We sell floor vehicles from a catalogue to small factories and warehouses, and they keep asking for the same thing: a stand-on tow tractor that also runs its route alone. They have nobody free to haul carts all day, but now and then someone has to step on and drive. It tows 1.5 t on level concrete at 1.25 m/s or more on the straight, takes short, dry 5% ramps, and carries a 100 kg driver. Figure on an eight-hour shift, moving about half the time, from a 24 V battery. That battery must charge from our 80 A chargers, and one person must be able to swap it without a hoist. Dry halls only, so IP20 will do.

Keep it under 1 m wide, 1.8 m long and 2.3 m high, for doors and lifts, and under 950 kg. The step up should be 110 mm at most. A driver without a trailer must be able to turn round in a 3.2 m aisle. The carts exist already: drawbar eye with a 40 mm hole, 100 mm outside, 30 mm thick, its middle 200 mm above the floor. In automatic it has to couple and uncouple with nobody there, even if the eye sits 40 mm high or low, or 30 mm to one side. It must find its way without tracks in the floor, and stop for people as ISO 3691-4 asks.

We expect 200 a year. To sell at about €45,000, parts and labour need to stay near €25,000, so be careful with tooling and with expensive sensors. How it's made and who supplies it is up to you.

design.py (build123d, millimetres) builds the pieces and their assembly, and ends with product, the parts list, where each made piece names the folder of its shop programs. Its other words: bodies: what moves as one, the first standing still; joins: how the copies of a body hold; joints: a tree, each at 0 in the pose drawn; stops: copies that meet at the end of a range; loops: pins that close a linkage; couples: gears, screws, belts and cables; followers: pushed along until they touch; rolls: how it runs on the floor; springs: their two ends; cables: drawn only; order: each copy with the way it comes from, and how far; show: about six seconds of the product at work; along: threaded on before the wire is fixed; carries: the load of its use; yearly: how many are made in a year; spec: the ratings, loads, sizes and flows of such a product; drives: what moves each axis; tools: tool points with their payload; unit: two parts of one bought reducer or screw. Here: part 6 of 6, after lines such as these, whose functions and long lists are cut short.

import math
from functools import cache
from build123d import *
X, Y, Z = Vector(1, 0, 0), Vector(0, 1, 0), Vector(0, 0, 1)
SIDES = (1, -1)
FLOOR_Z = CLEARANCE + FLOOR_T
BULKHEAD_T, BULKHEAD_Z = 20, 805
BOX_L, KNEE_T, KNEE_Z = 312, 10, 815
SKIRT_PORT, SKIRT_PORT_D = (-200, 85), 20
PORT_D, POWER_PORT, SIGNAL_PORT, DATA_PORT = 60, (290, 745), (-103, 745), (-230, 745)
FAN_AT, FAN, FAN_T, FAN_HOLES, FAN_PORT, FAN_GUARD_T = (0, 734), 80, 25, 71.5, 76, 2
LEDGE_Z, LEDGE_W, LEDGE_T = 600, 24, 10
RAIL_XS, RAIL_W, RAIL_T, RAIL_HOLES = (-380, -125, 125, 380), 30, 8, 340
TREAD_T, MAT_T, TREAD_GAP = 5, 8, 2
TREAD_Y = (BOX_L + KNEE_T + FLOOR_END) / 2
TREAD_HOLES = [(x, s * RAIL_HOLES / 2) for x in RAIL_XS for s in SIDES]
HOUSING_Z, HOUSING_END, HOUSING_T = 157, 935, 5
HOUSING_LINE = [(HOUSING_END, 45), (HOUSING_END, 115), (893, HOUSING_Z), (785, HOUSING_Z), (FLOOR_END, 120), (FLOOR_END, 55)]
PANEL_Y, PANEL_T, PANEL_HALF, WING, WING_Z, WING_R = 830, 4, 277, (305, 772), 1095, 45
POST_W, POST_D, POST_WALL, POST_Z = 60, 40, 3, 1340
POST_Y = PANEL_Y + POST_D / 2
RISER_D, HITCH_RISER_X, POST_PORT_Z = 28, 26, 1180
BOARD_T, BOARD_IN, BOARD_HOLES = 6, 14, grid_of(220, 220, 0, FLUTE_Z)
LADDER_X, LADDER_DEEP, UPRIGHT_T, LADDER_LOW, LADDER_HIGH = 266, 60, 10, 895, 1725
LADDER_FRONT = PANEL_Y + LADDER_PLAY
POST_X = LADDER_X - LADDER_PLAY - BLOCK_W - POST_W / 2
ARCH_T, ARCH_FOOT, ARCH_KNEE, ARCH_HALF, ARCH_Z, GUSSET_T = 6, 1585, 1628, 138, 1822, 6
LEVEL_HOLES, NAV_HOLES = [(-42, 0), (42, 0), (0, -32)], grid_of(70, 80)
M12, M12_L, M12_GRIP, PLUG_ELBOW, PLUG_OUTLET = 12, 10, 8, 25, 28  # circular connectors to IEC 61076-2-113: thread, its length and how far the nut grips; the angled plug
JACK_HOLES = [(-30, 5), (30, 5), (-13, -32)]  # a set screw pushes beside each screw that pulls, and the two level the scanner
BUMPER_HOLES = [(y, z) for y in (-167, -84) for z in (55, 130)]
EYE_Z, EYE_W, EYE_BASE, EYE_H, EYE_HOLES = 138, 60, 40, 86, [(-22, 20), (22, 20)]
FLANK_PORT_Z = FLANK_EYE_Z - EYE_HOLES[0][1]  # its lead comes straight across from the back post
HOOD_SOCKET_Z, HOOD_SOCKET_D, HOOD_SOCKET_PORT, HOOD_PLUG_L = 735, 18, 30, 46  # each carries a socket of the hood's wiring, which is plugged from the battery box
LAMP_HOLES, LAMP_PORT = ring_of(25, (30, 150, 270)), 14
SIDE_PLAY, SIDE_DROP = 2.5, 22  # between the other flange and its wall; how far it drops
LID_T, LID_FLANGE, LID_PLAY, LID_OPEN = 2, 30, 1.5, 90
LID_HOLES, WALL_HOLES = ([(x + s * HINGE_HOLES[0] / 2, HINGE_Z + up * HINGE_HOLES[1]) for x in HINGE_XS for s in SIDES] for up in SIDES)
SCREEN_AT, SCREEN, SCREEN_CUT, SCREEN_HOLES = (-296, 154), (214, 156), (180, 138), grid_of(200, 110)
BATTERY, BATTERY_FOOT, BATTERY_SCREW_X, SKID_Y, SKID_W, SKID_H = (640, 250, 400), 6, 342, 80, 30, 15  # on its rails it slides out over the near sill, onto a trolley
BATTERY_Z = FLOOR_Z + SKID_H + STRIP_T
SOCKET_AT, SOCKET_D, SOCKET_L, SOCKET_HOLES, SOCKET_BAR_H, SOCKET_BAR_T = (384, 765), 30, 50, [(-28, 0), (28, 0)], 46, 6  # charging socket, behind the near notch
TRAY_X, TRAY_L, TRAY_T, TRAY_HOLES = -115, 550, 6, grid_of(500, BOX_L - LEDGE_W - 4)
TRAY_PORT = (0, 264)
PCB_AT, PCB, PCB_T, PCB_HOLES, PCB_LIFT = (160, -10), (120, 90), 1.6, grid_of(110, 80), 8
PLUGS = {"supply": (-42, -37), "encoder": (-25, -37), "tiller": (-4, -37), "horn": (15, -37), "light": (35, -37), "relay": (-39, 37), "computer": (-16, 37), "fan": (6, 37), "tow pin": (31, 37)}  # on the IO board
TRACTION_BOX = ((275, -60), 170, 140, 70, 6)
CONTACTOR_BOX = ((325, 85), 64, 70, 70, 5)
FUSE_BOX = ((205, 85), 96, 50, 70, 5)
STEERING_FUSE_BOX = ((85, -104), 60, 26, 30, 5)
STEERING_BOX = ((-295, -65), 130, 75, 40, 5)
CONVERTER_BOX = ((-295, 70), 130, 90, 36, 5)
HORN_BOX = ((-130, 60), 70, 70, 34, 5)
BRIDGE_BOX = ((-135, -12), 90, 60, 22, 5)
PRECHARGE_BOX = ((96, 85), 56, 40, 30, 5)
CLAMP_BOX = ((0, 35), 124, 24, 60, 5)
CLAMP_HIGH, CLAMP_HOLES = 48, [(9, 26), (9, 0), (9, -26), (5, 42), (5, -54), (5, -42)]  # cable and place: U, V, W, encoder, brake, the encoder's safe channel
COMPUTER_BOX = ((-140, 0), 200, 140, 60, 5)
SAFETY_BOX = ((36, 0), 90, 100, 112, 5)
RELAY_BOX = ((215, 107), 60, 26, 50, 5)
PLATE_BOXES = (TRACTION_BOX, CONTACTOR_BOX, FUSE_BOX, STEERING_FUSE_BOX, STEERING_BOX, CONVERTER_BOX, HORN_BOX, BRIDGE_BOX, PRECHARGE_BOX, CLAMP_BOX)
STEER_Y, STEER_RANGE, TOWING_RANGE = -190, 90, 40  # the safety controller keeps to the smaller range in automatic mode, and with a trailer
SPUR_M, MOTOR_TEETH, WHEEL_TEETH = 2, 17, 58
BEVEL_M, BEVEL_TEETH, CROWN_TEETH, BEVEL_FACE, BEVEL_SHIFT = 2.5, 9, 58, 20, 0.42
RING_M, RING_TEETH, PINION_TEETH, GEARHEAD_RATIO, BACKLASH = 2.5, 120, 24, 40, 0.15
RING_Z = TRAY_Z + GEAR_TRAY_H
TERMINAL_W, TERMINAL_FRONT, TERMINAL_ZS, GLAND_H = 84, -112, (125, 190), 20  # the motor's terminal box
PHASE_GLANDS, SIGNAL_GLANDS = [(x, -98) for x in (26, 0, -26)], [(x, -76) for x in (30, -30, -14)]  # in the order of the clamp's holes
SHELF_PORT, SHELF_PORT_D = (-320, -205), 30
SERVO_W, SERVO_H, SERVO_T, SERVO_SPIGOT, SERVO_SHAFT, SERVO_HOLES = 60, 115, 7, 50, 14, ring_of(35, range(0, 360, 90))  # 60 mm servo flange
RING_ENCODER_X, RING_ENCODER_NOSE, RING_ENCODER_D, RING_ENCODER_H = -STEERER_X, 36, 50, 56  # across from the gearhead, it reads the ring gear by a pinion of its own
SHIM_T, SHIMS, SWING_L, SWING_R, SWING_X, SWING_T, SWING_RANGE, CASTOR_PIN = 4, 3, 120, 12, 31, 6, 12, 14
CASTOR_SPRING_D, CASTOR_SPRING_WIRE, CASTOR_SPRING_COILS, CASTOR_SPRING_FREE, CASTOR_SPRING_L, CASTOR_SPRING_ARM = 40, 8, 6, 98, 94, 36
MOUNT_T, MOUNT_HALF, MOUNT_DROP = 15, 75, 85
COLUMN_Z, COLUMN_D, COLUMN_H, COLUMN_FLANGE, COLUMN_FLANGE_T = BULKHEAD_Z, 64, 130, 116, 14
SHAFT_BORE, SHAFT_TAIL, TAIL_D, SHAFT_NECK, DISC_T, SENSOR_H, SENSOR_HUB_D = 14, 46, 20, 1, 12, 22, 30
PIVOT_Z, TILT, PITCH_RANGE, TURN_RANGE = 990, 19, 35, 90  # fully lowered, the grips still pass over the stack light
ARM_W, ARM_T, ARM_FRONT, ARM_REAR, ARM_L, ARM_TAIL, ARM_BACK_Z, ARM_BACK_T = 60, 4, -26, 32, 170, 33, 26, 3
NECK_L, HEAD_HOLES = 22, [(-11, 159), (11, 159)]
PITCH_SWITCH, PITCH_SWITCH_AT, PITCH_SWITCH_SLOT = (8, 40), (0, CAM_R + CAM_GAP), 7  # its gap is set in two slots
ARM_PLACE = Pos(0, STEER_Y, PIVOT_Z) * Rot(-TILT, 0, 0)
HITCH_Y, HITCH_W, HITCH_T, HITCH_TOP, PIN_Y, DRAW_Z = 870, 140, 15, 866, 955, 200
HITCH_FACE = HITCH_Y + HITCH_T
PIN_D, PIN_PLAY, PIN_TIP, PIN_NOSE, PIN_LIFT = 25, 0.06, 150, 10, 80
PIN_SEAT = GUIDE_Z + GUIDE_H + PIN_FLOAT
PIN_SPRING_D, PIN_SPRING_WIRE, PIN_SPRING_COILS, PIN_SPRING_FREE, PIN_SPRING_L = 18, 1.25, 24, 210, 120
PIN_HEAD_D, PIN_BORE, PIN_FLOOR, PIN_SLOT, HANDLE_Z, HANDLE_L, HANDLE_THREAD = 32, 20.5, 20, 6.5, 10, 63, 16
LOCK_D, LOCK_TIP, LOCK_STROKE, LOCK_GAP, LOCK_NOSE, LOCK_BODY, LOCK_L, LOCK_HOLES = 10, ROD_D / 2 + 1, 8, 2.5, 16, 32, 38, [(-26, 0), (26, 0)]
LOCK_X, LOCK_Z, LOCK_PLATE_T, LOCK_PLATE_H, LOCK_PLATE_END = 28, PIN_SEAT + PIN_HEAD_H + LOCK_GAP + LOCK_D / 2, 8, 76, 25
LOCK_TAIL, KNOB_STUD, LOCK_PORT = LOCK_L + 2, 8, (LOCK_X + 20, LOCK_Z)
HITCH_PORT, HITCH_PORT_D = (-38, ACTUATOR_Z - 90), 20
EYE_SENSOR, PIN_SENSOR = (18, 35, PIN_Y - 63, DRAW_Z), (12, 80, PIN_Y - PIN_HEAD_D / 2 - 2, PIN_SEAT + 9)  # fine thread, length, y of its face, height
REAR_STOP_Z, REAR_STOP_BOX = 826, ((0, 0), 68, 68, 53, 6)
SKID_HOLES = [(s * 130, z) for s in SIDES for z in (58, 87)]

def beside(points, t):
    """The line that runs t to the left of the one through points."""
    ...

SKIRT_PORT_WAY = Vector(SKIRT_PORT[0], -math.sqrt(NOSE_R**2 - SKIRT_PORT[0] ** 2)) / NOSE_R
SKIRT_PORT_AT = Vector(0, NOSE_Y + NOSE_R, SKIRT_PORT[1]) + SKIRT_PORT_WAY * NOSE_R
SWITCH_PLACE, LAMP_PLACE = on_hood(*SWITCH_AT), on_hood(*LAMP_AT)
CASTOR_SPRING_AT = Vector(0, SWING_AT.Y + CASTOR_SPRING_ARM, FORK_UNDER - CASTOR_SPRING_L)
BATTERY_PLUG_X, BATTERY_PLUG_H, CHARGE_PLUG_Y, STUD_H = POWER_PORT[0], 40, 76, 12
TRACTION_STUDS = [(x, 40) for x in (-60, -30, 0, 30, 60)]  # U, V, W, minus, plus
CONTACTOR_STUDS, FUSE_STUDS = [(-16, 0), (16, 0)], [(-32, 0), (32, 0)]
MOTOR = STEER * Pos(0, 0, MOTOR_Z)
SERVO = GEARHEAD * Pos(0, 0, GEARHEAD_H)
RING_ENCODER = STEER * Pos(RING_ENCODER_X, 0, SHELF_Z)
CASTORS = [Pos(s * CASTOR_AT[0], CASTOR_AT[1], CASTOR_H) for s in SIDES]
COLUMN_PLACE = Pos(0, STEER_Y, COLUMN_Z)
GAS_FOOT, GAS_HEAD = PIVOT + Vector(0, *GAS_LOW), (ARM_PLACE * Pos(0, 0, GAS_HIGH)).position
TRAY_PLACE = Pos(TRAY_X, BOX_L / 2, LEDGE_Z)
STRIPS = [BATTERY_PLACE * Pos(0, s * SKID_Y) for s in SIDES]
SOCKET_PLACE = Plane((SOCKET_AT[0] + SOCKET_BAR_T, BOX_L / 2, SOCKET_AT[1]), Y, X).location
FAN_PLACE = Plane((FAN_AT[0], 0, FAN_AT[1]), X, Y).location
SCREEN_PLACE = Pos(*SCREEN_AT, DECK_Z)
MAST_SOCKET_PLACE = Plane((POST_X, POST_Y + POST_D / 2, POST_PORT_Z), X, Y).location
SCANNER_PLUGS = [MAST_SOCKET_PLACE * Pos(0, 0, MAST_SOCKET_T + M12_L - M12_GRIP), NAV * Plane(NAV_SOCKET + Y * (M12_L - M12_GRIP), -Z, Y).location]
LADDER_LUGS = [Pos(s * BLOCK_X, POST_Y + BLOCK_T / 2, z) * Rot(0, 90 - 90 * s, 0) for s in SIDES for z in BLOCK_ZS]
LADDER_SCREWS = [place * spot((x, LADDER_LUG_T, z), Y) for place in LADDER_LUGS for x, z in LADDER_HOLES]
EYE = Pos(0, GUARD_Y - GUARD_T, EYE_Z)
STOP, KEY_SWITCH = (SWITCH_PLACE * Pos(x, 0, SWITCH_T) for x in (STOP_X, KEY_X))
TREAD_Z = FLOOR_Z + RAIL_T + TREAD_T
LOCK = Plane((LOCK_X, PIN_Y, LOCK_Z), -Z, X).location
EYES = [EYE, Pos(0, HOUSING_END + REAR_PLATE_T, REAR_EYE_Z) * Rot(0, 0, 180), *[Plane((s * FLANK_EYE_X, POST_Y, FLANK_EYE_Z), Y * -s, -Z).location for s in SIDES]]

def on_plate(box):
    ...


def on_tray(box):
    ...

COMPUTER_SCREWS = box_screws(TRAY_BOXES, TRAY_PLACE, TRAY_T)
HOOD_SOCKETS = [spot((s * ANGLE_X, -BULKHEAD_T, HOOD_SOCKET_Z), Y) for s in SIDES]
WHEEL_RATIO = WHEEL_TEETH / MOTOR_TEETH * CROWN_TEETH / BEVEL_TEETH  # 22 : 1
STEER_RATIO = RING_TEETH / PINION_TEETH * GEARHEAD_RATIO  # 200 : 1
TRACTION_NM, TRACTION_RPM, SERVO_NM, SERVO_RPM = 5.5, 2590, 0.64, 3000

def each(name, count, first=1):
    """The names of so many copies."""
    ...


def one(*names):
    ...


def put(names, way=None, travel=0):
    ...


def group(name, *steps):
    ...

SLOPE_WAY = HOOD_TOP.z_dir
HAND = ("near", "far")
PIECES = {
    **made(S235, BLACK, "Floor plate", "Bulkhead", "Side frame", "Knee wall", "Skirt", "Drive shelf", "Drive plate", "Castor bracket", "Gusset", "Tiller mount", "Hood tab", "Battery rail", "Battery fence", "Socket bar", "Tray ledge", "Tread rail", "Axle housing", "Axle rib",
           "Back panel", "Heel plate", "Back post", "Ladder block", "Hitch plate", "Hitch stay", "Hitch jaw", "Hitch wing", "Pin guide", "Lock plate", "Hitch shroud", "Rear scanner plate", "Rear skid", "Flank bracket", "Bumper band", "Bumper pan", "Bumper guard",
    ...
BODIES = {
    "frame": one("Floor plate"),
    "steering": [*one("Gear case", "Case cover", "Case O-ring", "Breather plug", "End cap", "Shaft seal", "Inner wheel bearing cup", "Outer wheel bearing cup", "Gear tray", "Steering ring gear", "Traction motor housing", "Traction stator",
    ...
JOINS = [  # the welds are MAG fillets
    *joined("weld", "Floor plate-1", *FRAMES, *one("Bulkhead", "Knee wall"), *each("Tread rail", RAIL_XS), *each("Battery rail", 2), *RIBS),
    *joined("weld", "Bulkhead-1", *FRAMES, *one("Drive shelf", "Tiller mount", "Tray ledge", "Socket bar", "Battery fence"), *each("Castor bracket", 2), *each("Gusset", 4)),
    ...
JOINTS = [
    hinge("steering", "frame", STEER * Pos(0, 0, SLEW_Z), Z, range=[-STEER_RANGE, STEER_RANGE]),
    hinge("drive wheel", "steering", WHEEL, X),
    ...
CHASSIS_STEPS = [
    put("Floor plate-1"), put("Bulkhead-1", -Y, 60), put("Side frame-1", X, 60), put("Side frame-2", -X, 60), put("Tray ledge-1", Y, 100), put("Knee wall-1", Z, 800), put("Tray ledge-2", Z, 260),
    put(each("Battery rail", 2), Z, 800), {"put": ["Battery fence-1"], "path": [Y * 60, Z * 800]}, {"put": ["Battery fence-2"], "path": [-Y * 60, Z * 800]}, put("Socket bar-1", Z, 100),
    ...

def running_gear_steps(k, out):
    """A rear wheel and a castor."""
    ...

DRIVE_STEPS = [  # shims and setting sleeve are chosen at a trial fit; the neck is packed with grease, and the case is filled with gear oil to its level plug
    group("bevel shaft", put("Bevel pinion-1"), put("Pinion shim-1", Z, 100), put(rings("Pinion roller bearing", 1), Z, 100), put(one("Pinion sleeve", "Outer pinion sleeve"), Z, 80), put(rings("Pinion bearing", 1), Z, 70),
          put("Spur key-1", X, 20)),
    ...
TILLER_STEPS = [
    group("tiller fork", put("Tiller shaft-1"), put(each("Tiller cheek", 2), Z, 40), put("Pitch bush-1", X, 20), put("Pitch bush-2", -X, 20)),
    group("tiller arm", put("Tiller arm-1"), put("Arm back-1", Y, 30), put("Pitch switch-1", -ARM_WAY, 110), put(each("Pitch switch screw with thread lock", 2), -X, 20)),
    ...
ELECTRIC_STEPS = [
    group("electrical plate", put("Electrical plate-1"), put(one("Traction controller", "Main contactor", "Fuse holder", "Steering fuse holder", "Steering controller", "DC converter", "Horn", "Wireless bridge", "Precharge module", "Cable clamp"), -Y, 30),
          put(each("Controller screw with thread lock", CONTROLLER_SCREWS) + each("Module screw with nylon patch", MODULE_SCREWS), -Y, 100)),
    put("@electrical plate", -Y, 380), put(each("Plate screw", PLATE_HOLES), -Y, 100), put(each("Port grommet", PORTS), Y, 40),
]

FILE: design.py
BOX_STEPS = [
    put("Charging socket-1", X, 110), put(each("Socket screw with thread lock", 2), X, 30), put(each("Panel peg screw with thread lock", 3), Y, 30), put(each("Panel peg screw with thread lock", 3, 4), -Y, 30),
    group("control tray", put("Control tray-1"), put(one("Navigation computer", "Safety controller", "Hitch safety relay"), Z, 30), put(each("Computer screw with thread lock", COMPUTER_SCREWS), Z, 130), put(each("Board spacer", 4), Z, 20),
          put("IO board-1", Z, 20), put(each("Board screw", 4), Z, 30), put("Riser grommet-3", Z, 20)),
    put("@control tray", Z, 240), put(each("Tray screw", TRAY_HOLES), Z, 60), put("Fan-1", Z, 150), put("Fan guard-1", Y, 30), put(each("Fan screw", 4), Y, 50),
    {"put": each("Slide strip", STRIPS), "path": [Z * 6, X * 880]}, {"put": each("Strip screw with thread lock", 4), "path": [Z * 40, X * 100]}, put("Battery-1", X, 820),
    *[{"put": each(name, 2, first), "path": [Z * 40, X * 130 * s]} for name in ("Battery sleeve", "Battery washer", "Battery screw with thread lock") for first, s in zip((1, 3), SIDES)],
]

LID_STEPS = [
    *[{"put": [f"Side panel-{k}"], "path": [Z * SIDE_DROP, X * 60 * s]} for k, s in enumerate(SIDES, 1)], put("Panel screw with thread lock-1", Y, 30), put("Panel screw with thread lock-2", -Y, 30),
    group("lid", put("Battery lid-1"), put(one("Touch screen", "Touch screen glass"), Z, 50), put(each("Screen screw", SCREEN_HOLES), -Z, 50),
          *[put([f"Lid hinge-{k}", f"Lid hinge leaf-{k}"], Y, 30) for k in (1, 2)], put(each("Lid screw with thread lock", LID_HOLES), -Y, 30)),
    put("@lid", Z, 70), put(each("Hinge screw with thread lock", WALL_HOLES), Y, 30),
]

REAR_STEPS = [
    put("Pin bush-1", Z, 100), put("Pin bush-2", Z, 60), put(one("Drawbar sensor", "Pin sensor"), Y, 170), {"put": one("Drawbar sensor nut"), "path": [-Y * 14, Z * 170]}, put("Pin sensor nut-1", Y, 170),
    group("tow pin", put("Tow pin-1"), put("Pin spring-1", Z, 160), put(one("Hitch actuator", "Hitch actuator rod"), Z, 40), put("Rod cross pin-1", X, 50), put("Actuator lug-1", Z, 30), put("Actuator bolt-1", X, 70),
          put("Actuator nut-1", -X, 30)),
    {"put": ["@tow pin"], "path": [Z * 180, Y * 150]}, put(each("Lug screw with thread lock", 2), Y, 90),
    put(one("Pin lock", "Pin lock bolt"), X, 60), put(each("Lock screw with thread lock", LOCK_HOLES), X, 60),
    {"put": ["Hitch shroud-1"], "path": [Z * 31, Y * 190]}, put(each("Shroud screw with thread lock", 2), X, 30), put(each("Shroud screw with thread lock", 2, 3), -X, 30), put("Pin handle with thread lock-1", Y, 60),
    put("Lock knob with thread lock-1", X, 30),
    put(one("Rear stop box", "Rear stop button"), Y, 40), put(each("Rear stop screw with nylon patch", 2), Y, 90),
    group("rear scanner", put("Rear scanner plate-1"), put(["Obstacle lidar-2", "Obstacle lidar window-2"], Y, 30), put(each("Guard screw with thread lock", EYE_HOLES, 3), -Y, 30)),
    {"put": ["@rear scanner"], "path": [Y * 8, -Z * 140]}, put(each("Rear plate screw with thread lock", 2), Y, 120), put("Rear skid-1", Y, 120), put(each("Skid screw with thread lock", SKID_HOLES), Y, 40),
    *[step for k, s in enumerate(SIDES) for step in (put(f"Post grommet-{k + 1}", X * s, 30), put([f"Obstacle lidar-{k + 3}", f"Obstacle lidar window-{k + 3}"], X * s, 70),
                                                     put(each("Guard screw with thread lock", 2, 2 * k + 5), X * -s, 30))],
    put("Tread plate-1", Z, 60), put(each("Tread screw with thread lock", TREAD_HOLES), Z, 30), put("Floor mat-1", Z, 60), put(each("Post plug", 2), Z, 30),
    put([*each("Riser grommet", 2), "Riser grommet-4"], -Z, 130), put("Mast socket-1", Y, 30), put(each("Mast socket screw with thread lock", 2), Y, 30), put(each("Hitch grommet", 2), -Y, 30),
    group("cushion", put("Cushion board-1"), put("Back cushion-1", -Y, 30)), put("@cushion", -Y, 80), put(each("Cushion screw with thread lock", BOARD_HOLES), Y, 30),
    group("ladder", put("Ladder arch-1"), put("Upper rung-1", Y, 70), put("Ladder upright-1", X, 30), put("Ladder upright-2", -X, 30), put("Lower rung-1", Y, 70), put(each("Ladder gusset", 2), -Y, 30),
          put(each("Ladder lug", LADDER_LUGS), Y, 60)),
    put("@ladder", Y, 90), put(each("Ladder washer", LADDER_SCREWS), Y, 40), put(each("Ladder screw with thread lock", LADDER_SCREWS), Y, 50),
    group("navigation lidar", put("Scanner plate-1"), put(one("Navigation lidar", "Navigation lidar cover", "Navigation lidar window", "Navigation lidar display"), Z, 30), put(each("Lidar screw", NAV_HOLES), -Z, 30)),
    put(each("Levelling set screw with thread lock", JACK_HOLES), -Z, 25), put("@navigation lidar", Z, 30), put(each("Levelling screw", LEVEL_HOLES), -Z, 25), put(each("Scanner plug", 2), Y, 20),
]

FRONT_STEPS = [
    group("bumper", put("Bumper band-1"), put("Bumper pan-1", Z, 120), put("Bumper guard-1", Z, 120), {"put": one("Obstacle lidar", "Obstacle lidar window"), "path": [-Y * 65, Z * 130]}, put(each("Guard screw with thread lock", EYE_HOLES), Y, 30)),
    put("@bumper", -Y, 350), put(each("Bumper screw with thread lock", BUMPER_HOLES), X, 40), put(each("Bumper screw with thread lock", BUMPER_HOLES, 5), -X, 40),
    group("hood", put("Hood-1"), put(each("Hood bracket", 2), -SLOPE_WAY, 60), put(each("Hood socket", 2), Y, 30), put(each("Hood stay", 2), Y, 260), put(each("Hood peg with thread lock", 2), Y, 30),
          put("Switch panel-1", SLOPE_WAY, 30), put(each("Switch panel screw", 4), SLOPE_WAY, 30), put(each("Switch panel nut", 4), -SLOPE_WAY, 30),
          put(one("Emergency stop body", "Emergency stop button"), SLOPE_WAY, 30), put(one("Key switch body", "Key switch key"), SLOPE_WAY, 30),
          put(one("Stack light", "Stack light green tier", "Stack light white tier", "Stack light red tier"), SLOPE_WAY, 30),
          put(one("Emergency stop nut", "Key switch nut") + each("Stack light screw", LAMP_HOLES), -SLOPE_WAY, 30), put(one("Emergency stop contacts", "Key switch contacts"), -SLOPE_WAY, 30)),
    put("@hood", -Y, 400), *[{"put": each(name, 2), "path": [Y * 35, Z * 70]} for name in ("Hood washer", "Hood screw")], put(each("Hood plug", 2), Y, 20),
]

# ---------------------------------------------------------------- cables
# Rails: the key wakes the battery's own switch; it gives 24 V, 150 A through the main fuse, and reports to the computer by CAN. All minus leads meet at the traction controller's minus stud; the chassis carries no current.
# Power rail, behind the contactor: traction controller (250 A peak), and steering controller behind its 30 A fuse. The precharge module fills their capacitors through 10 ohm for a second before the contactor closes.
# Logic rail, 24 V 10 A from the DC converter (15 A fuse): computer with screen, navigation lidar and wireless bridge; safety controller with scanners, brake and coils; IO board (3.3 V of its own).
# The charging socket feeds the battery's own port, 80 A, which its protection board switches.
# Traction motor, 78 A rated and 230 A peak: traction controller, three 16 mm2 phases. Its encoder: the absolute channel, which commutates from rest, to the same controller, and the sine and cosine channel to the safety controller.
# Brake, 1.25 A, and the tow pin's lock, 0.6 A: an output of the safety controller each. Ring encoder, and the tiller encoder's second channel: the safety controller, a cable each.
# Steering motor, 11 A rated and 33 A peak, and its encoder: steering controller, a cable each.
# Tow pin actuator, 2 A rated and limited to 3 A, and its potentiometer: two reversing relays on the IO board, fed from its 5 A fuse through the hitch safety relay (6 A), whose coil the safety controller drives.
# Stack light, horn and fan: low-side outputs of the IO board. Tiller head, tiller encoder, IO board and both controllers: CAN to the computer. Navigation lidar, wireless bridge and safety controller: Ethernet.
# Safety controller's inputs, 25 of its 32 besides the encoders: both stop buttons, the four scanners, the key's mode, the mat, pitch switch and belly button, the charger's pilot, the mirror contacts of contactor and hitch relay, drawbar and pin sensors, the lock's switch,
#   and the three safety encoders. Speed and wheel angle are also compared with what the two drives repeat; a mismatch stops the truck.
#   Stop button: safe torque off on both controllers, the brake's supply off, the tow pin's supply off, and the contactor out; each works without the others. A welded contactor bars the next start.
#   Scanners: the front and rear fields are switched by direction, speed and steering angle, and only those in the way of travel count. The computer slows for a warning field. A protective field brakes the truck,
#     then sets safe torque off and the brake; the contactor stays in, and the truck may drive away from the obstacle. Over the last 300 mm to a drawbar the rear field is cut back, at 0.1 m/s with the horn on.
#   Turns: in automatic mode, and with a trailer, the wheel is held within 40 degrees: the truck can't pivot, and its inner flank sweeps only floor that the front field has just covered.
#     Past 2 degrees an automatic run also heeds the flank scanners, whose one fixed field reaches 400 mm out from the truck's side.
#     Past 5 degrees it is held to 0.3 m/s, and past 15 the horn is on; after a halt in a turn it sounds for two seconds before it moves.
#   Manual: it drives only with the driver on the mat and the tiller lowered; the scanners then only limit it to 0.3 m/s. A wheel that stays 10 degrees off the tiller for half a second stops it.
#   Automatic: a foot on the mat or a lowered tiller stops it. The charger's plug bars all driving.
#   Hitch: the lock is drawn and the hitch relay closed only at safe standstill with the brake on. The pin drops once the drawbar sensor sees the eye, and the truck pulls away once the pin is down and the bolt over it.

BEND = 3.6  # cable diameters
PLUG_TOP = BATTERY_Z + BATTERY[2] + BATTERY_PLUG_H


def run(body, d, *corners):
    """Points of a cable that runs straight from corner to corner of one body."""
    line = [c.position if isinstance(c, Location) else Vector(c) for c in corners]
    ways = [(b - a).normalized() for a, b in zip(line, line[1:])]
    points = [(line[0], ways[0])]
    for corner, before, after in zip(line[1:], ways, ways[1:]):
        lead = BEND * d * math.tan(math.radians(before.get_angle(after)) / 2)
        points += [(corner - before * lead, before), (corner + after * lead, after)] if lead > 1 else [(corner, (before + after).normalized())]
    return [[body, at, way] for at, way in (*points, (line[-1], ways[-1]))]


def cable(d, *corners, colour="black", onward=()):
    """onward: (body, corners) beyond each joint that it crosses."""
    return {"d": d, "finish": f"{colour} rubber", "through": run("frame", d, *corners) + [p for body, more in onward for p in run(body, d, *more)]}


def at_box(box, x, y, z):
    """A point on a controller: x and y in half lengths and half widths, z in heights."""
    return ((on_plate if box in PLATE_BOXES else on_tray)(box) * Pos(x * box[1] / 2, y * box[2] / 2, z * box[3])).position


def stud(box, at, side):
    """Where a lug meets a terminal stud."""
    return (on_plate(box) * Pos(*at, box[3] + STUD_H / 2)).position + side * 8


def lead_out(at, *moves):
    """A terminal, and the corners that follow from it move by move."""
    corners = [at.position if isinstance(at, Location) else Vector(at)]
    for move in moves:
        corners.append(corners[-1] + Vector(move))
    return corners


def plug(name, rise):
    """From a plug on the IO board, straight up."""
    return lead_out(TRAY_PLACE * Pos(*PCB_AT, TRAY_T + PCB_LIFT + PCB_T + 5) * Pos(PLUGS[name]), Z * (rise - 5))


def signal(d, nose, across, up, ahead, behind, tray, port=SIGNAL_PORT, **more):
    """From the tray through a port of the bulkhead to the nose; across and up place it in the port."""
    x, z = port[0] + across, port[1] + up
    return cable(d, *tray, (x, behind, z), (x, -ahead, z), *nose[::-1], colour="grey", **more)


def onto_safety(x, y, z):
    """From the top of the safety controller up to that height."""
    return lead_out((x, y, at_box(SAFETY_BOX, 0, 0, 1).Z), Z * (z - at_box(SAFETY_BOX, 0, 0, 1).Z))


def from_power_port(d, nose, across, ahead, behind, x, z):
    """Through the power port, under the battery's leads, to the front of the safety controller."""
    out, face = POWER_PORT[0] + across, at_box(SAFETY_BOX, 0, -1, 0).Y
    return signal(d, nose, across, -16, ahead, behind, [(x, face, z), (x, behind + 20, z), (200, behind + 20, z), (out, behind, z)], POWER_PORT)


def battery_lead(side, *onward, **more):
    x = BATTERY_PLUG_X + side * 12
    return cable(11, (x, BOX_L / 2, PLUG_TOP), (x, BOX_L / 2, POWER_PORT[1]), (x, onward[0].Y, POWER_PORT[1]), *onward, **more)


def charging_lead(side, colour):
    start, x, y = (SOCKET_PLACE * Pos(0, 6 * side, -SOCKET_L)).position, BATTERY_PLUG_X - side * 12, BOX_L / 2 + CHARGE_PLUG_Y
    return cable(9, start, (x, start.Y, start.Z), (x, y, start.Z), (x, y, PLUG_TOP), colour=colour)


def to_motor(k, gland, *start):
    """Up through hole k of the clamp, and in a loop over the motor to a gland of its terminal box; the loop bends and twists as it steers."""
    d, x = CLAMP_HOLES[k]
    clamp, top = (on_plate(CLAMP_BOX) * Pos(x, CLAMP_BOX[2] / 2, CLAMP_HIGH)).position, (MOTOR * Pos(*gland, TERMINAL_ZS[1] + GLAND_H)).position
    wire = cable(d, *start, (x, clamp.Y, Vector(start[-1]).Z), clamp, onward=[("steering", (top + Z * 60, top))], colour="orange" if d > 6 else "grey")
    wire["through"].insert(-2, ["frame", [(x + top.X) / 2, (clamp.Y + top.Y) / 2, LOOP_TOP[d]], -Y])
    return wire


def to_rear(start, x, *onward, d=6):
    """From over the tray down behind the battery, and through the duct at x."""
    gap, low = BOX_L - 15, FLOOR_Z + RAIL_T / 2
    return cable(d, *start, (start[-1].X, start[-1].Y, LEDGE_Z - 25), (x, gap, LEDGE_Z - 95), *(onward if d < 6 else ((x, gap, low), (x, HOUSING_LINE[3][0], low), *onward)))


def to_tray_port(start, across, along):
    """Back from a terminal, and across to its place in the tray's port."""
    x, y, z = TRAY_PORT[0] + across, TRAY_PORT[1] + along, start[-1].Z
    return [*start, Vector(start[-1].X, y, z), Vector(x, y, z)]


def to_stop_box(x, *start):
    """Up behind the back panel, and through the hitch plate into the rear stop station."""
    last = Vector(start[-1])
    return [*start, (x, last.Y, last.Z + 100), (x, last.Y, REAR_STOP_Z), (x, HITCH_FACE, REAR_STOP_Z)]


def up_the_tiller(x):
    return [("tiller turn", [COLUMN_PLACE * Pos(x, 0, z) for z in (-SHAFT_TAIL + 4, COLUMN_H + SHAFT_NECK + DISC_T - 4)]), ("tiller pitch", [ARM_PLACE * Pos(x, -14, z) for z in (12, ARM_L - NECK_L)])]


def hood_lead(d, start, side, across):
    """From a switch or lamp to the back of a socket; it comes off with the hood."""
    tail = (HOOD_SOCKETS[side] * Pos(0, 0, -10)).position + X * across
    return cable(d, *start, (tail.X, start[-1].Y, tail.Z), tail, colour="grey")


def from_hood_plug(side, across, back):
    return lead_out((HOOD_SOCKETS[side] * Pos(0, 0, BULKHEAD_T + HOOD_PLUG_L)).position + X * across, Y * back)


def to_screen():
    """It lies in a loop under the lid, which opens out as that is lifted."""
    start, end = lead_out(at_box(COMPUTER_BOX, -0.4, 1, 0.5), Y * 49, Z * 64, X * 60), lead_out(SCREEN_PLACE * Pos(0, SCREEN_CUT[1] / 2 - 1, -20), Y * 53, X * 46)
    wire = cable(7, *start, onward=[("lid", end[::-1])], colour="grey")
    wire["through"].insert(-4, ["frame", (start[-1] + end[-1]) / 2 + X * 80, Z])
    return wire


LOOP_TOP = {9: 690, 5: 665}  # by cable
MAST_LEAD, NAV_LEAD = ((place * Pos(PLUG_OUTLET, 0, PLUG_ELBOW)).position for place in SCANNER_PLUGS)
MAST_TAIL = (MAST_SOCKET_PLACE * Pos(0, 0, -8)).position
LADDER_WAY = [(p.X, LADDER_FRONT + LADDER_DEEP - 6, p.Y) for p in beside([(LADDER_X, POST_PORT_Z), (LADDER_X, ARCH_KNEE), (ARCH_HALF, ARCH_Z), (100, ARCH_Z)], ARCH_T + 3.5)]  # tied along the inside of upright and arch
UNDER_ARCH = LADDER_WAY[-1][2]
EYE_PLUG, REAR_EYE_PLUG = (EYE * Pos(0, -40)).position, (EYES[1] * Pos(0, 0, EYE_HOLES[0][1])).position
BATTERY_TOP = BATTERY_Z + BATTERY[2]
CABLES = [
    # supply
    battery_lead(-1, *lead_out(stud(FUSE_BOX, FUSE_STUDS[0], Z), Z * 50)[::-1], colour="red"),
    battery_lead(1, *lead_out(stud(TRACTION_BOX, TRACTION_STUDS[3], Z), (0, -26, 50))[::-1]),
    charging_lead(1, "red"),
    charging_lead(-1, "black"),
    cable(11, stud(FUSE_BOX, FUSE_STUDS[1], X), stud(CONTACTOR_BOX, CONTACTOR_STUDS[0], -X), colour="red"),
    cable(11, stud(CONTACTOR_BOX, CONTACTOR_STUDS[1], -Z), stud(TRACTION_BOX, TRACTION_STUDS[4], Z), colour="red"),
    cable(5, at_box(FUSE_BOX, -1, 0, 0.2), at_box(PRECHARGE_BOX, 1, 0, 0.47), colour="red"),
    cable(5, at_box(PRECHARGE_BOX, 0.3, -1, 0.35), at_box(STEERING_FUSE_BOX, 0.65, 1, 0.35), colour="red"),
    cable(6, *lead_out(stud(TRACTION_BOX, TRACTION_STUDS[4], -Z), -Z * 76, -X * 185), *lead_out(at_box(STEERING_FUSE_BOX, 1, 0, 0.7), X * 35)[::-1], colour="red"),
    cable(6, at_box(STEERING_FUSE_BOX, -1, 0, 0.7), at_box(STEERING_BOX, 1, -0.6, 0.55), colour="red"),
    cable(6, *lead_out(stud(TRACTION_BOX, TRACTION_STUDS[3], -Z), -Z * 64, -X * 350), *lead_out(at_box(STEERING_BOX, 1, -0.2, 0.8), X * 60)[::-1]),
    cable(5, at_box(STEERING_BOX, 0, 1, 0.5), at_box(CONVERTER_BOX, 0, -1, 0.5)),
    cable(5, *lead_out(at_box(FUSE_BOX, -0.7, 1, 0.6), Z * 27, -X * 300), *lead_out(at_box(CONVERTER_BOX, 0.9, 1, 0.85), Z * 22, X * 50)[::-1], colour="red"),
    signal(7, lead_out(at_box(CONVERTER_BOX, 1, 0.8, 0.5), X * 129), 2, -16, 46, 50, plug("supply", 110)),
    signal(7, lead_out(at_box(CONVERTER_BOX, 0.5, 1, 0.5), Z * 20), -17, -10, 46, 40, lead_out(at_box(COMPUTER_BOX, 0.08, -1, 0.5), -Y * 30), DATA_PORT),
    signal(6, lead_out(at_box(CONVERTER_BOX, 0.75, 1, 0.35), Z * 20), -2, -18, 41, 60, lead_out(at_box(SAFETY_BOX, -1, -0.7, 0.7), -X * 108), DATA_PORT),
    # drives
    to_motor(0, PHASE_GLANDS[0], *lead_out(stud(TRACTION_BOX, TRACTION_STUDS[0], -X), -X * 50)),
    *[to_motor(k, PHASE_GLANDS[k], *lead_out(stud(TRACTION_BOX, TRACTION_STUDS[k], -Z), -Z * (22 + 14 * k), -X * (70 + 30 * k))) for k in (1, 2)],
    to_motor(3, SIGNAL_GLANDS[0], at_box(TRACTION_BOX, -1, 0.85, CLAMP_HIGH / TRACTION_BOX[3])),
    to_motor(4, SIGNAL_GLANDS[1], *onto_safety(-119, 114, 739), (-119, -58, 739), (-119, -58, 700), (-91, -58, 660), (-91, -76, 545)),
    to_motor(5, SIGNAL_GLANDS[2], *onto_safety(-106, 114, 742), (-106, -78, 742), (-101, -76, 530)),
    signal(6, lead_out(RING_ENCODER * Pos(0, 0, RING_ENCODER_H), Z * 290, (110, 50, 41)), 0, 16, 60, 112, onto_safety(-60, 112, 761), POWER_PORT),
    cable(8, *lead_out(at_box(STEERING_BOX, 0.3, 0.4, 1), -Y * 122), SERVO * Pos(-SERVO_W / 2, 0, 32), colour="orange"),
    cable(5, *lead_out(at_box(STEERING_BOX, -0.3, 0.4, 1), -Y * 60, (0, -62, 70)), SERVO * Pos(-27, 0, SERVO_H - 13), colour="grey"),
    # data
    cable(6, at_box(TRACTION_BOX, -1, 0.05, 0.35), at_box(STEERING_BOX, 1, 0.25, 0.6), colour="grey"),
    signal(6, lead_out(at_box(STEERING_BOX, 0.7, 0.6, 1), -Y * 24, (0, 10, 180)), -17, 6, 80, 60, lead_out(at_box(COMPUTER_BOX, -0.3, -1, 0.5), -Y * 26), DATA_PORT),
    signal(6, lead_out(at_box(BRIDGE_BOX, -1, 0.5, 0.5), -X * 34, (0, -30, 60)), 16, -6, 69, 36, lead_out(at_box(COMPUTER_BOX, 0.55, -1, 0.5), -Y * 50), DATA_PORT),
    signal(5, lead_out(at_box(HORN_BOX, 0.9, 1, 0.25), Z * 20, (9, 0, 25)), 14, -10, 38, 42, plug("horn", 120)),
    signal(5, lead_out(COLUMN_PLACE * Pos(-25, 0, -MOUNT_T - SENSOR_H), -Z * 20, -X * 60), 18, 3, 150, 60, plug("encoder", 128)),
    signal(5, lead_out(COLUMN_PLACE * Pos(-16, 20, -MOUNT_T - SENSOR_H), -Z * 28, -X * 60), 5, 2, 125, 92, onto_safety(-92, 118, 747)),
    signal(6, lead_out(COLUMN_PLACE * Pos(3, 0, -SHAFT_TAIL - 8), -Z * 32, -X * 96), 10, 14, 140, 50, plug("tiller", 142), onward=up_the_tiller(3)),
    cable(6, *plug("computer", 40), *lead_out(at_box(COMPUTER_BOX, 0.9, 1, 0.6), Y * 22, X * 170)[::-1], colour="grey"),
    cable(6, at_box(COMPUTER_BOX, 1, 0.3, 0.5), at_box(SAFETY_BOX, -1, 0.42, 0.27), colour="grey"),
    cable(5, *lead_out(at_box(COMPUTER_BOX, 0.7, 1, 0.3), Y * 22, X * 150, (70, -12, 0), X * 195), (230, 236, BATTERY_TOP), colour="grey"),
    cable(4, *plug("fan", 160), *lead_out(FAN_PLACE * Pos(FAN / 2, -20, FAN_T / 2), X * 24, (0, 30, 26))[::-1]),
    to_screen(),
    to_rear(lead_out(at_box(COMPUTER_BOX, 0.5, 1, 0.4), Y * 60, X * (POST_X + 205)), POST_X, (POST_X, POST_Y, FLOOR_Z + RAIL_T / 2), (POST_X, POST_Y, POST_PORT_Z - 300),
            MAST_TAIL - Y * 24 - Z * 100, MAST_TAIL - Y * 24, MAST_TAIL),
    cable(6, MAST_LEAD, (LADDER_WAY[0][0], MAST_LEAD.Y, POST_PORT_Z), (LADDER_WAY[0][0], MAST_LEAD.Y, POST_PORT_Z + 50), (*LADDER_WAY[0][:2], POST_Z), *LADDER_WAY[1:], (70, LADDER_WAY[-1][1], UNDER_ARCH),
          NAV_LEAD - Z * 26, NAV_LEAD),
    # hood
    hood_lead(5, lead_out(STOP * Pos(0, 0, -47), SLOPE_WAY * -28, -Y * 65), 1, -4),
    hood_lead(5, lead_out(KEY_SWITCH * Pos(0, 0, -47), SLOPE_WAY * -28, -Y * 78), 1, 4),
    hood_lead(6, lead_out(LAMP_PLACE * Pos(0, 0, -14), SLOPE_WAY * -24, (-100, -50, 0)), 0, 0),
    cable(6, *from_hood_plug(1, 4, 26), (-161, 140, 760), *onto_safety(-110, 170, 760)[::-1], colour="grey"),
    cable(4, *from_hood_plug(1, -4, 172), (210, 218, HOOD_SOCKET_Z), (210, 218, BATTERY_TOP), colour="grey"),
    cable(6, *from_hood_plug(0, 0, 63), *plug("light", HOOD_SOCKET_Z - 616)[::-1], colour="grey"),
    # safety
    from_power_port(5, lead_out(at_box(CONTACTOR_BOX, -0.69, 1, 0.35), Z * 20), 13, 52, 56, -45, 650),
    from_power_port(4, lead_out(at_box(PRECHARGE_BOX, 0, 1, 0.45), Z * 42, X * 194), 0, 42, 48, -55, 662),
    from_power_port(6, lead_out(at_box(TRACTION_BOX, 0.02, 1, 0.35), Z * 20), -13, 52, 40, -67, 674),
    signal(6, lead_out(at_box(STEERING_BOX, 0.9, 0.6, 1), -Y * 24, (0, 10, 180)), 0, 12, 82, 80, lead_out(at_box(SAFETY_BOX, -1, 0, 0.85), -X * 70, (-36, -30, 55)), DATA_PORT),
    signal(5, lead_out(COLUMN_PLACE * Pos(-3.5, 0, -SHAFT_TAIL - 8), -Z * 20, -X * 102), -2, 21, 150, 100, onto_safety(-105, 130, 766), onward=up_the_tiller(-3.5)),
    {"d": 3, "finish": "black rubber", "through": run("tiller pitch", 3, *[ARM_PLACE * Pos(*p) for p in ((-22, PITCH_SWITCH_AT[0], PITCH_SWITCH_AT[1] + PITCH_SWITCH[1]), (-22, -6, 85), (-18, -14, 115), (-18, -14, ARM_L - NECK_L))])},
    signal(6, [*lead_out(EYE_PLUG, Z * (SKIRT_PORT[1] - EYE_Z)), SKIRT_PORT_AT + SKIRT_PORT_WAY * 60, SKIRT_PORT_AT - SKIRT_PORT_WAY * 45, (*SHELF_PORT, RING_Z), (*SHELF_PORT, 620), (-190, -100, 660), (-115, -88, 690)],
           -12, 14, 88, 90, onto_safety(-115, 126, 759)),
    cable(4, *lead_out(SOCKET_PLACE * Pos(-10, 0, -SOCKET_L), -X * 60), *onto_safety(-50, BOX_L / 2 - 12, 770)[::-1], colour="grey"),
    cable(6, *plug("relay", 72), *lead_out(at_box(RELAY_BOX, 0.4, 0, 1), Z * 32)[::-1], colour="red"),
    cable(4, *lead_out(at_box(RELAY_BOX, -0.4, 0, 1), Z * 44, -Y * 60), *lead_out(at_box(SAFETY_BOX, 1, 0.54, 0.84), X * 30)[::-1], colour="grey"),
    to_rear(to_tray_port([at_box(SAFETY_BOX, 0.6, 1, 0.5)], -4.5, -4.5), -12, (-12, BOX_L - 15, TREAD_Z + MAT_T / 2), (-12, BOX_L + KNEE_T + TREAD_GAP, TREAD_Z + MAT_T / 2), d=4),
    to_rear(to_tray_port([at_box(SAFETY_BOX, 0.2, 1, 0.5)], -4.5, 4.5), -4, (0, HOUSING_END - 60, REAR_EYE_PLUG.Z), REAR_EYE_PLUG),
    *[to_rear(lead_out(at_box(SAFETY_BOX, at, 1, 0.9), Y * 91, X * across), x, (x, POST_Y, FLOOR_Z + RAIL_T / 2), (x, POST_Y, FLANK_PORT_Z), place * Pos(0, 0, EYE_HOLES[0][1]))
      for at, across, x, place in ((0.4, POST_X + 68, POST_X + 7, EYES[2]), (-0.6, -299, -POST_X, EYES[3]))],  # round the two ends of the tray, and up the back posts
    # hitch
    to_rear(to_tray_port([at_box(SAFETY_BOX, -0.2, 1, 0.7)], 4.5, 4.5), 4, *to_stop_box(5, (HITCH_RISER_X - 4, POST_Y, FLOOR_Z + RAIL_T / 2), (HITCH_RISER_X - 4, POST_Y, 400))),
    to_rear(to_tray_port(plug("tow pin", 50), 4.5, -4.5), 12, (HITCH_RISER_X + 4, POST_Y, FLOOR_Z + RAIL_T / 2), (HITCH_RISER_X + 4, POST_Y, 440), (HITCH_RISER_X + 4, PANEL_Y + 4, 500), (HITCH_PORT[0], PANEL_Y + 4, 580),
            (HITCH_PORT[0], PANEL_Y + 12, HITCH_PORT[1]), (HITCH_PORT[0], PIN_Y - 17, HITCH_PORT[1])),
    cable(4, *to_stop_box(-6, *lead_out((0, EYE_SENSOR[2] - EYE_SENSOR[1], DRAW_Z), -Y * 15, (-22, 0, 30), Z * 110)), colour="grey"),
    cable(4, *to_stop_box(-0.5, *lead_out((0, PIN_SENSOR[2] - PIN_SENSOR[1], PIN_SENSOR[3]), -Y * 15, Z * 70)), colour="grey"),
    cable(4, *lead_out(LOCK * Pos(0, -LOCK_BODY / 2, LOCK_PORT[0] - LOCK_X), -Y * 90, Z * 200), (20, HITCH_Y - 13, REAR_STOP_Z - 70), (0, HITCH_Y - 12, REAR_STOP_Z - 36), (0, HITCH_Y - 12, REAR_STOP_Z - 6), (0, HITCH_FACE, REAR_STOP_Z - 6), colour="grey"),
]

product = {
    "name": "Autonomous stand-on tow tractor (AGV), 1.5 t",
    "yearly": 200,
    "pieces": PIECES,
    "bodies": BODIES,
    "joins": JOINS,
    "joints": JOINTS,
    "stops": [
        *[{"joint": "tiller turn", "at": s * TURN_RANGE, "between": one("Tiller stop lever", "Tiller mount")} for s in SIDES],
        *[{"joint": "tiller pitch", "at": at, "between": one(edge, "Tiller cheek")} for at, edge in ((0, "Tiller arm"), (PITCH_RANGE, "Arm back"))],
        *[{"joint": "tow pin lift", "at": at, "between": one("Hitch actuator rod", "Hitch actuator")} for at in (0, PIN_LIFT)],
        *[{"joint": "pin lock", "at": at, "between": one("Pin lock bolt", "Pin lock")} for at in (0, LOCK_STROKE)],
        *[{"joint": f"{hand} castor arm", "at": at, "between": [f"Castor arm-{k}", f"Castor fork-{k}"]} for k, hand in enumerate(HAND, 1) for at in (0, SWING_RANGE)],
        {"joint": "lid", "at": 0, "between": one("Battery lid", "Side panel")},
        {"joint": "lid", "at": LID_OPEN, "between": one("Lid hinge leaf", "Lid hinge")},
    ],
    "springs": [{"copy": "Gas spring rod-1", "from": ["tiller turn", GAS_FOOT], "to": ["tiller pitch", GAS_HEAD]},  # 350 N of gas behind this rod lift the tiller back to its stop; the rod itself is stiff
                {"copy": "Pin spring-1", "from": ["tow pin", [0, PIN_Y, PIN_SEAT + PIN_FLOOR]], "to": ["tow pin lift", [0, PIN_Y, PIN_SEAT + PIN_FLOOR + PIN_SPRING_L]]},
                *[{"copy": f"Castor spring-{k}", "from": [f"{hand} castor arm", place.position + CASTOR_SPRING_AT], "to": [f"{hand} castor swivel", place.position + CASTOR_SPRING_AT + Z * CASTOR_SPRING_L]}
                  for k, (hand, place) in enumerate(zip(HAND, CASTORS), 1)]],
    "followers": [{"joint": "tow pin", "between": one("Tow pin", "Rod cross pin"), "toward": -1}],
    "loops": [{"between": ["gas spring rod", "tiller turn"], "at": GAS_FOOT, "axis": X}],
    "couples": [
        {"follows": "bevel shaft", "drive": "drive wheel", "ratio": -CROWN_TEETH / BEVEL_TEETH, "between": one("Bevel pinion", "Crown wheel")},
        {"follows": "traction rotor", "drive": "bevel shaft", "ratio": -WHEEL_TEETH / MOTOR_TEETH, "between": one("Motor pinion", "Spur wheel")},
        {"follows": "steering pinion", "drive": "steering", "ratio": -RING_TEETH / PINION_TEETH, "between": one("Steering pinion", "Steering ring gear")},
        {"follows": "encoder pinion", "drive": "steering", "ratio": -RING_TEETH / PINION_TEETH, "between": one("Encoder pinion", "Steering ring gear")},
        {"follows": "steering rotor", "drive": "steering pinion", "ratio": GEARHEAD_RATIO, "between": one("Steering input shaft", "Steering output shaft"), "unit": True},
    ],
    "drives": [
        {"joint": "drive wheel", "by": one("Traction stator", "Traction rotor"), "rated": round(0.95 * TRACTION_NM * WHEEL_RATIO), "peak": 330, "speed": round(6 * TRACTION_RPM / WHEEL_RATIO), "brake": True},
        {"joint": "steering", "by": one("Steering motor", "Steering rotor"), "rated": round(0.9 * SERVO_NM * STEER_RATIO), "peak": 300, "speed": round(6 * SERVO_RPM / STEER_RATIO)},
        {"joint": "tow pin lift", "by": one("Hitch actuator", "Hitch actuator rod"), "rated": 750, "peak": 1000, "speed": 12},
        {"joint": "pin lock", "by": one("Pin lock", "Pin lock bolt"), "rated": 15, "peak": 25, "speed": 80},
    ],
    "rolls": {"along": -Y, "driven_by": "drive wheel", "wheels": [["drive wheel", "Drive tyre-1"], *[[f"{hand} {wheel}", f"{tyre}-{k}"] for k, hand in enumerate(HAND, 1) for wheel, tyre in (("rear wheel", "Rear tyre"), ("castor wheel", "Castor wheel"))]]},
    "carries": [{"on": one("Floor mat"), "newtons": 1000}, {"on": one("Tow pin"), "newtons": 2900, "way": Y}],  # the driver; the peak pull on a 1.5 t trailer
    "tools": [{"on": "Floor mat-1", "at": [0, TREAD_Y, TREAD_Z + MAT_T], "payload_kg": 100}],  # it carries its driver; the rated 1,500 kg are towed, and their pull stands under "carries"
    "cables": CABLES,
    "order": [*CHASSIS_STEPS, *running_gear_steps(1, X), *running_gear_steps(2, -X), *ELECTRIC_STEPS, *DRIVE_STEPS, *TILLER_STEPS, *BOX_STEPS, *REAR_STEPS, *FRONT_STEPS, *LID_STEPS],
    "show": [
        {"move": {"pin lock": LOCK_STROKE}, "light": True, "seconds": 0.2},
        {"move": {"tow pin lift": PIN_LIFT}, "seconds": 0.8},
        {"move": {"drive wheel": -200}, "seconds": 1.2},
        {"move": {"tow pin lift": 0}, "seconds": 0.8},
        {"move": {"pin lock": 0}, "seconds": 0.2},
        {"move": {"drive wheel": 250}, "seconds": 1.6},
        {"move": {"tiller pitch": 30, "tiller turn": -TOWING_RANGE, "steering": -TOWING_RANGE}, "seconds": 1},
        {"move": {"tiller turn": TOWING_RANGE, "steering": TOWING_RANGE}, "seconds": 1},
        {"move": {"tiller pitch": 0, "tiller turn": 0, "steering": 0}, "seconds": 0.8},
    ],
    "spec": {"grams": 835000, "size": [899, 1584, 2056], "volts": 24, "watts": 560, "run_hours": 8, "ip": 20,
             "loads": [{"joint": "tiller pitch", "newtons": 300}, {"joint": "tiller turn", "newtons": 300}, {"on": "Back cushion-1", "newtons": 500, "way": Y}]},
}
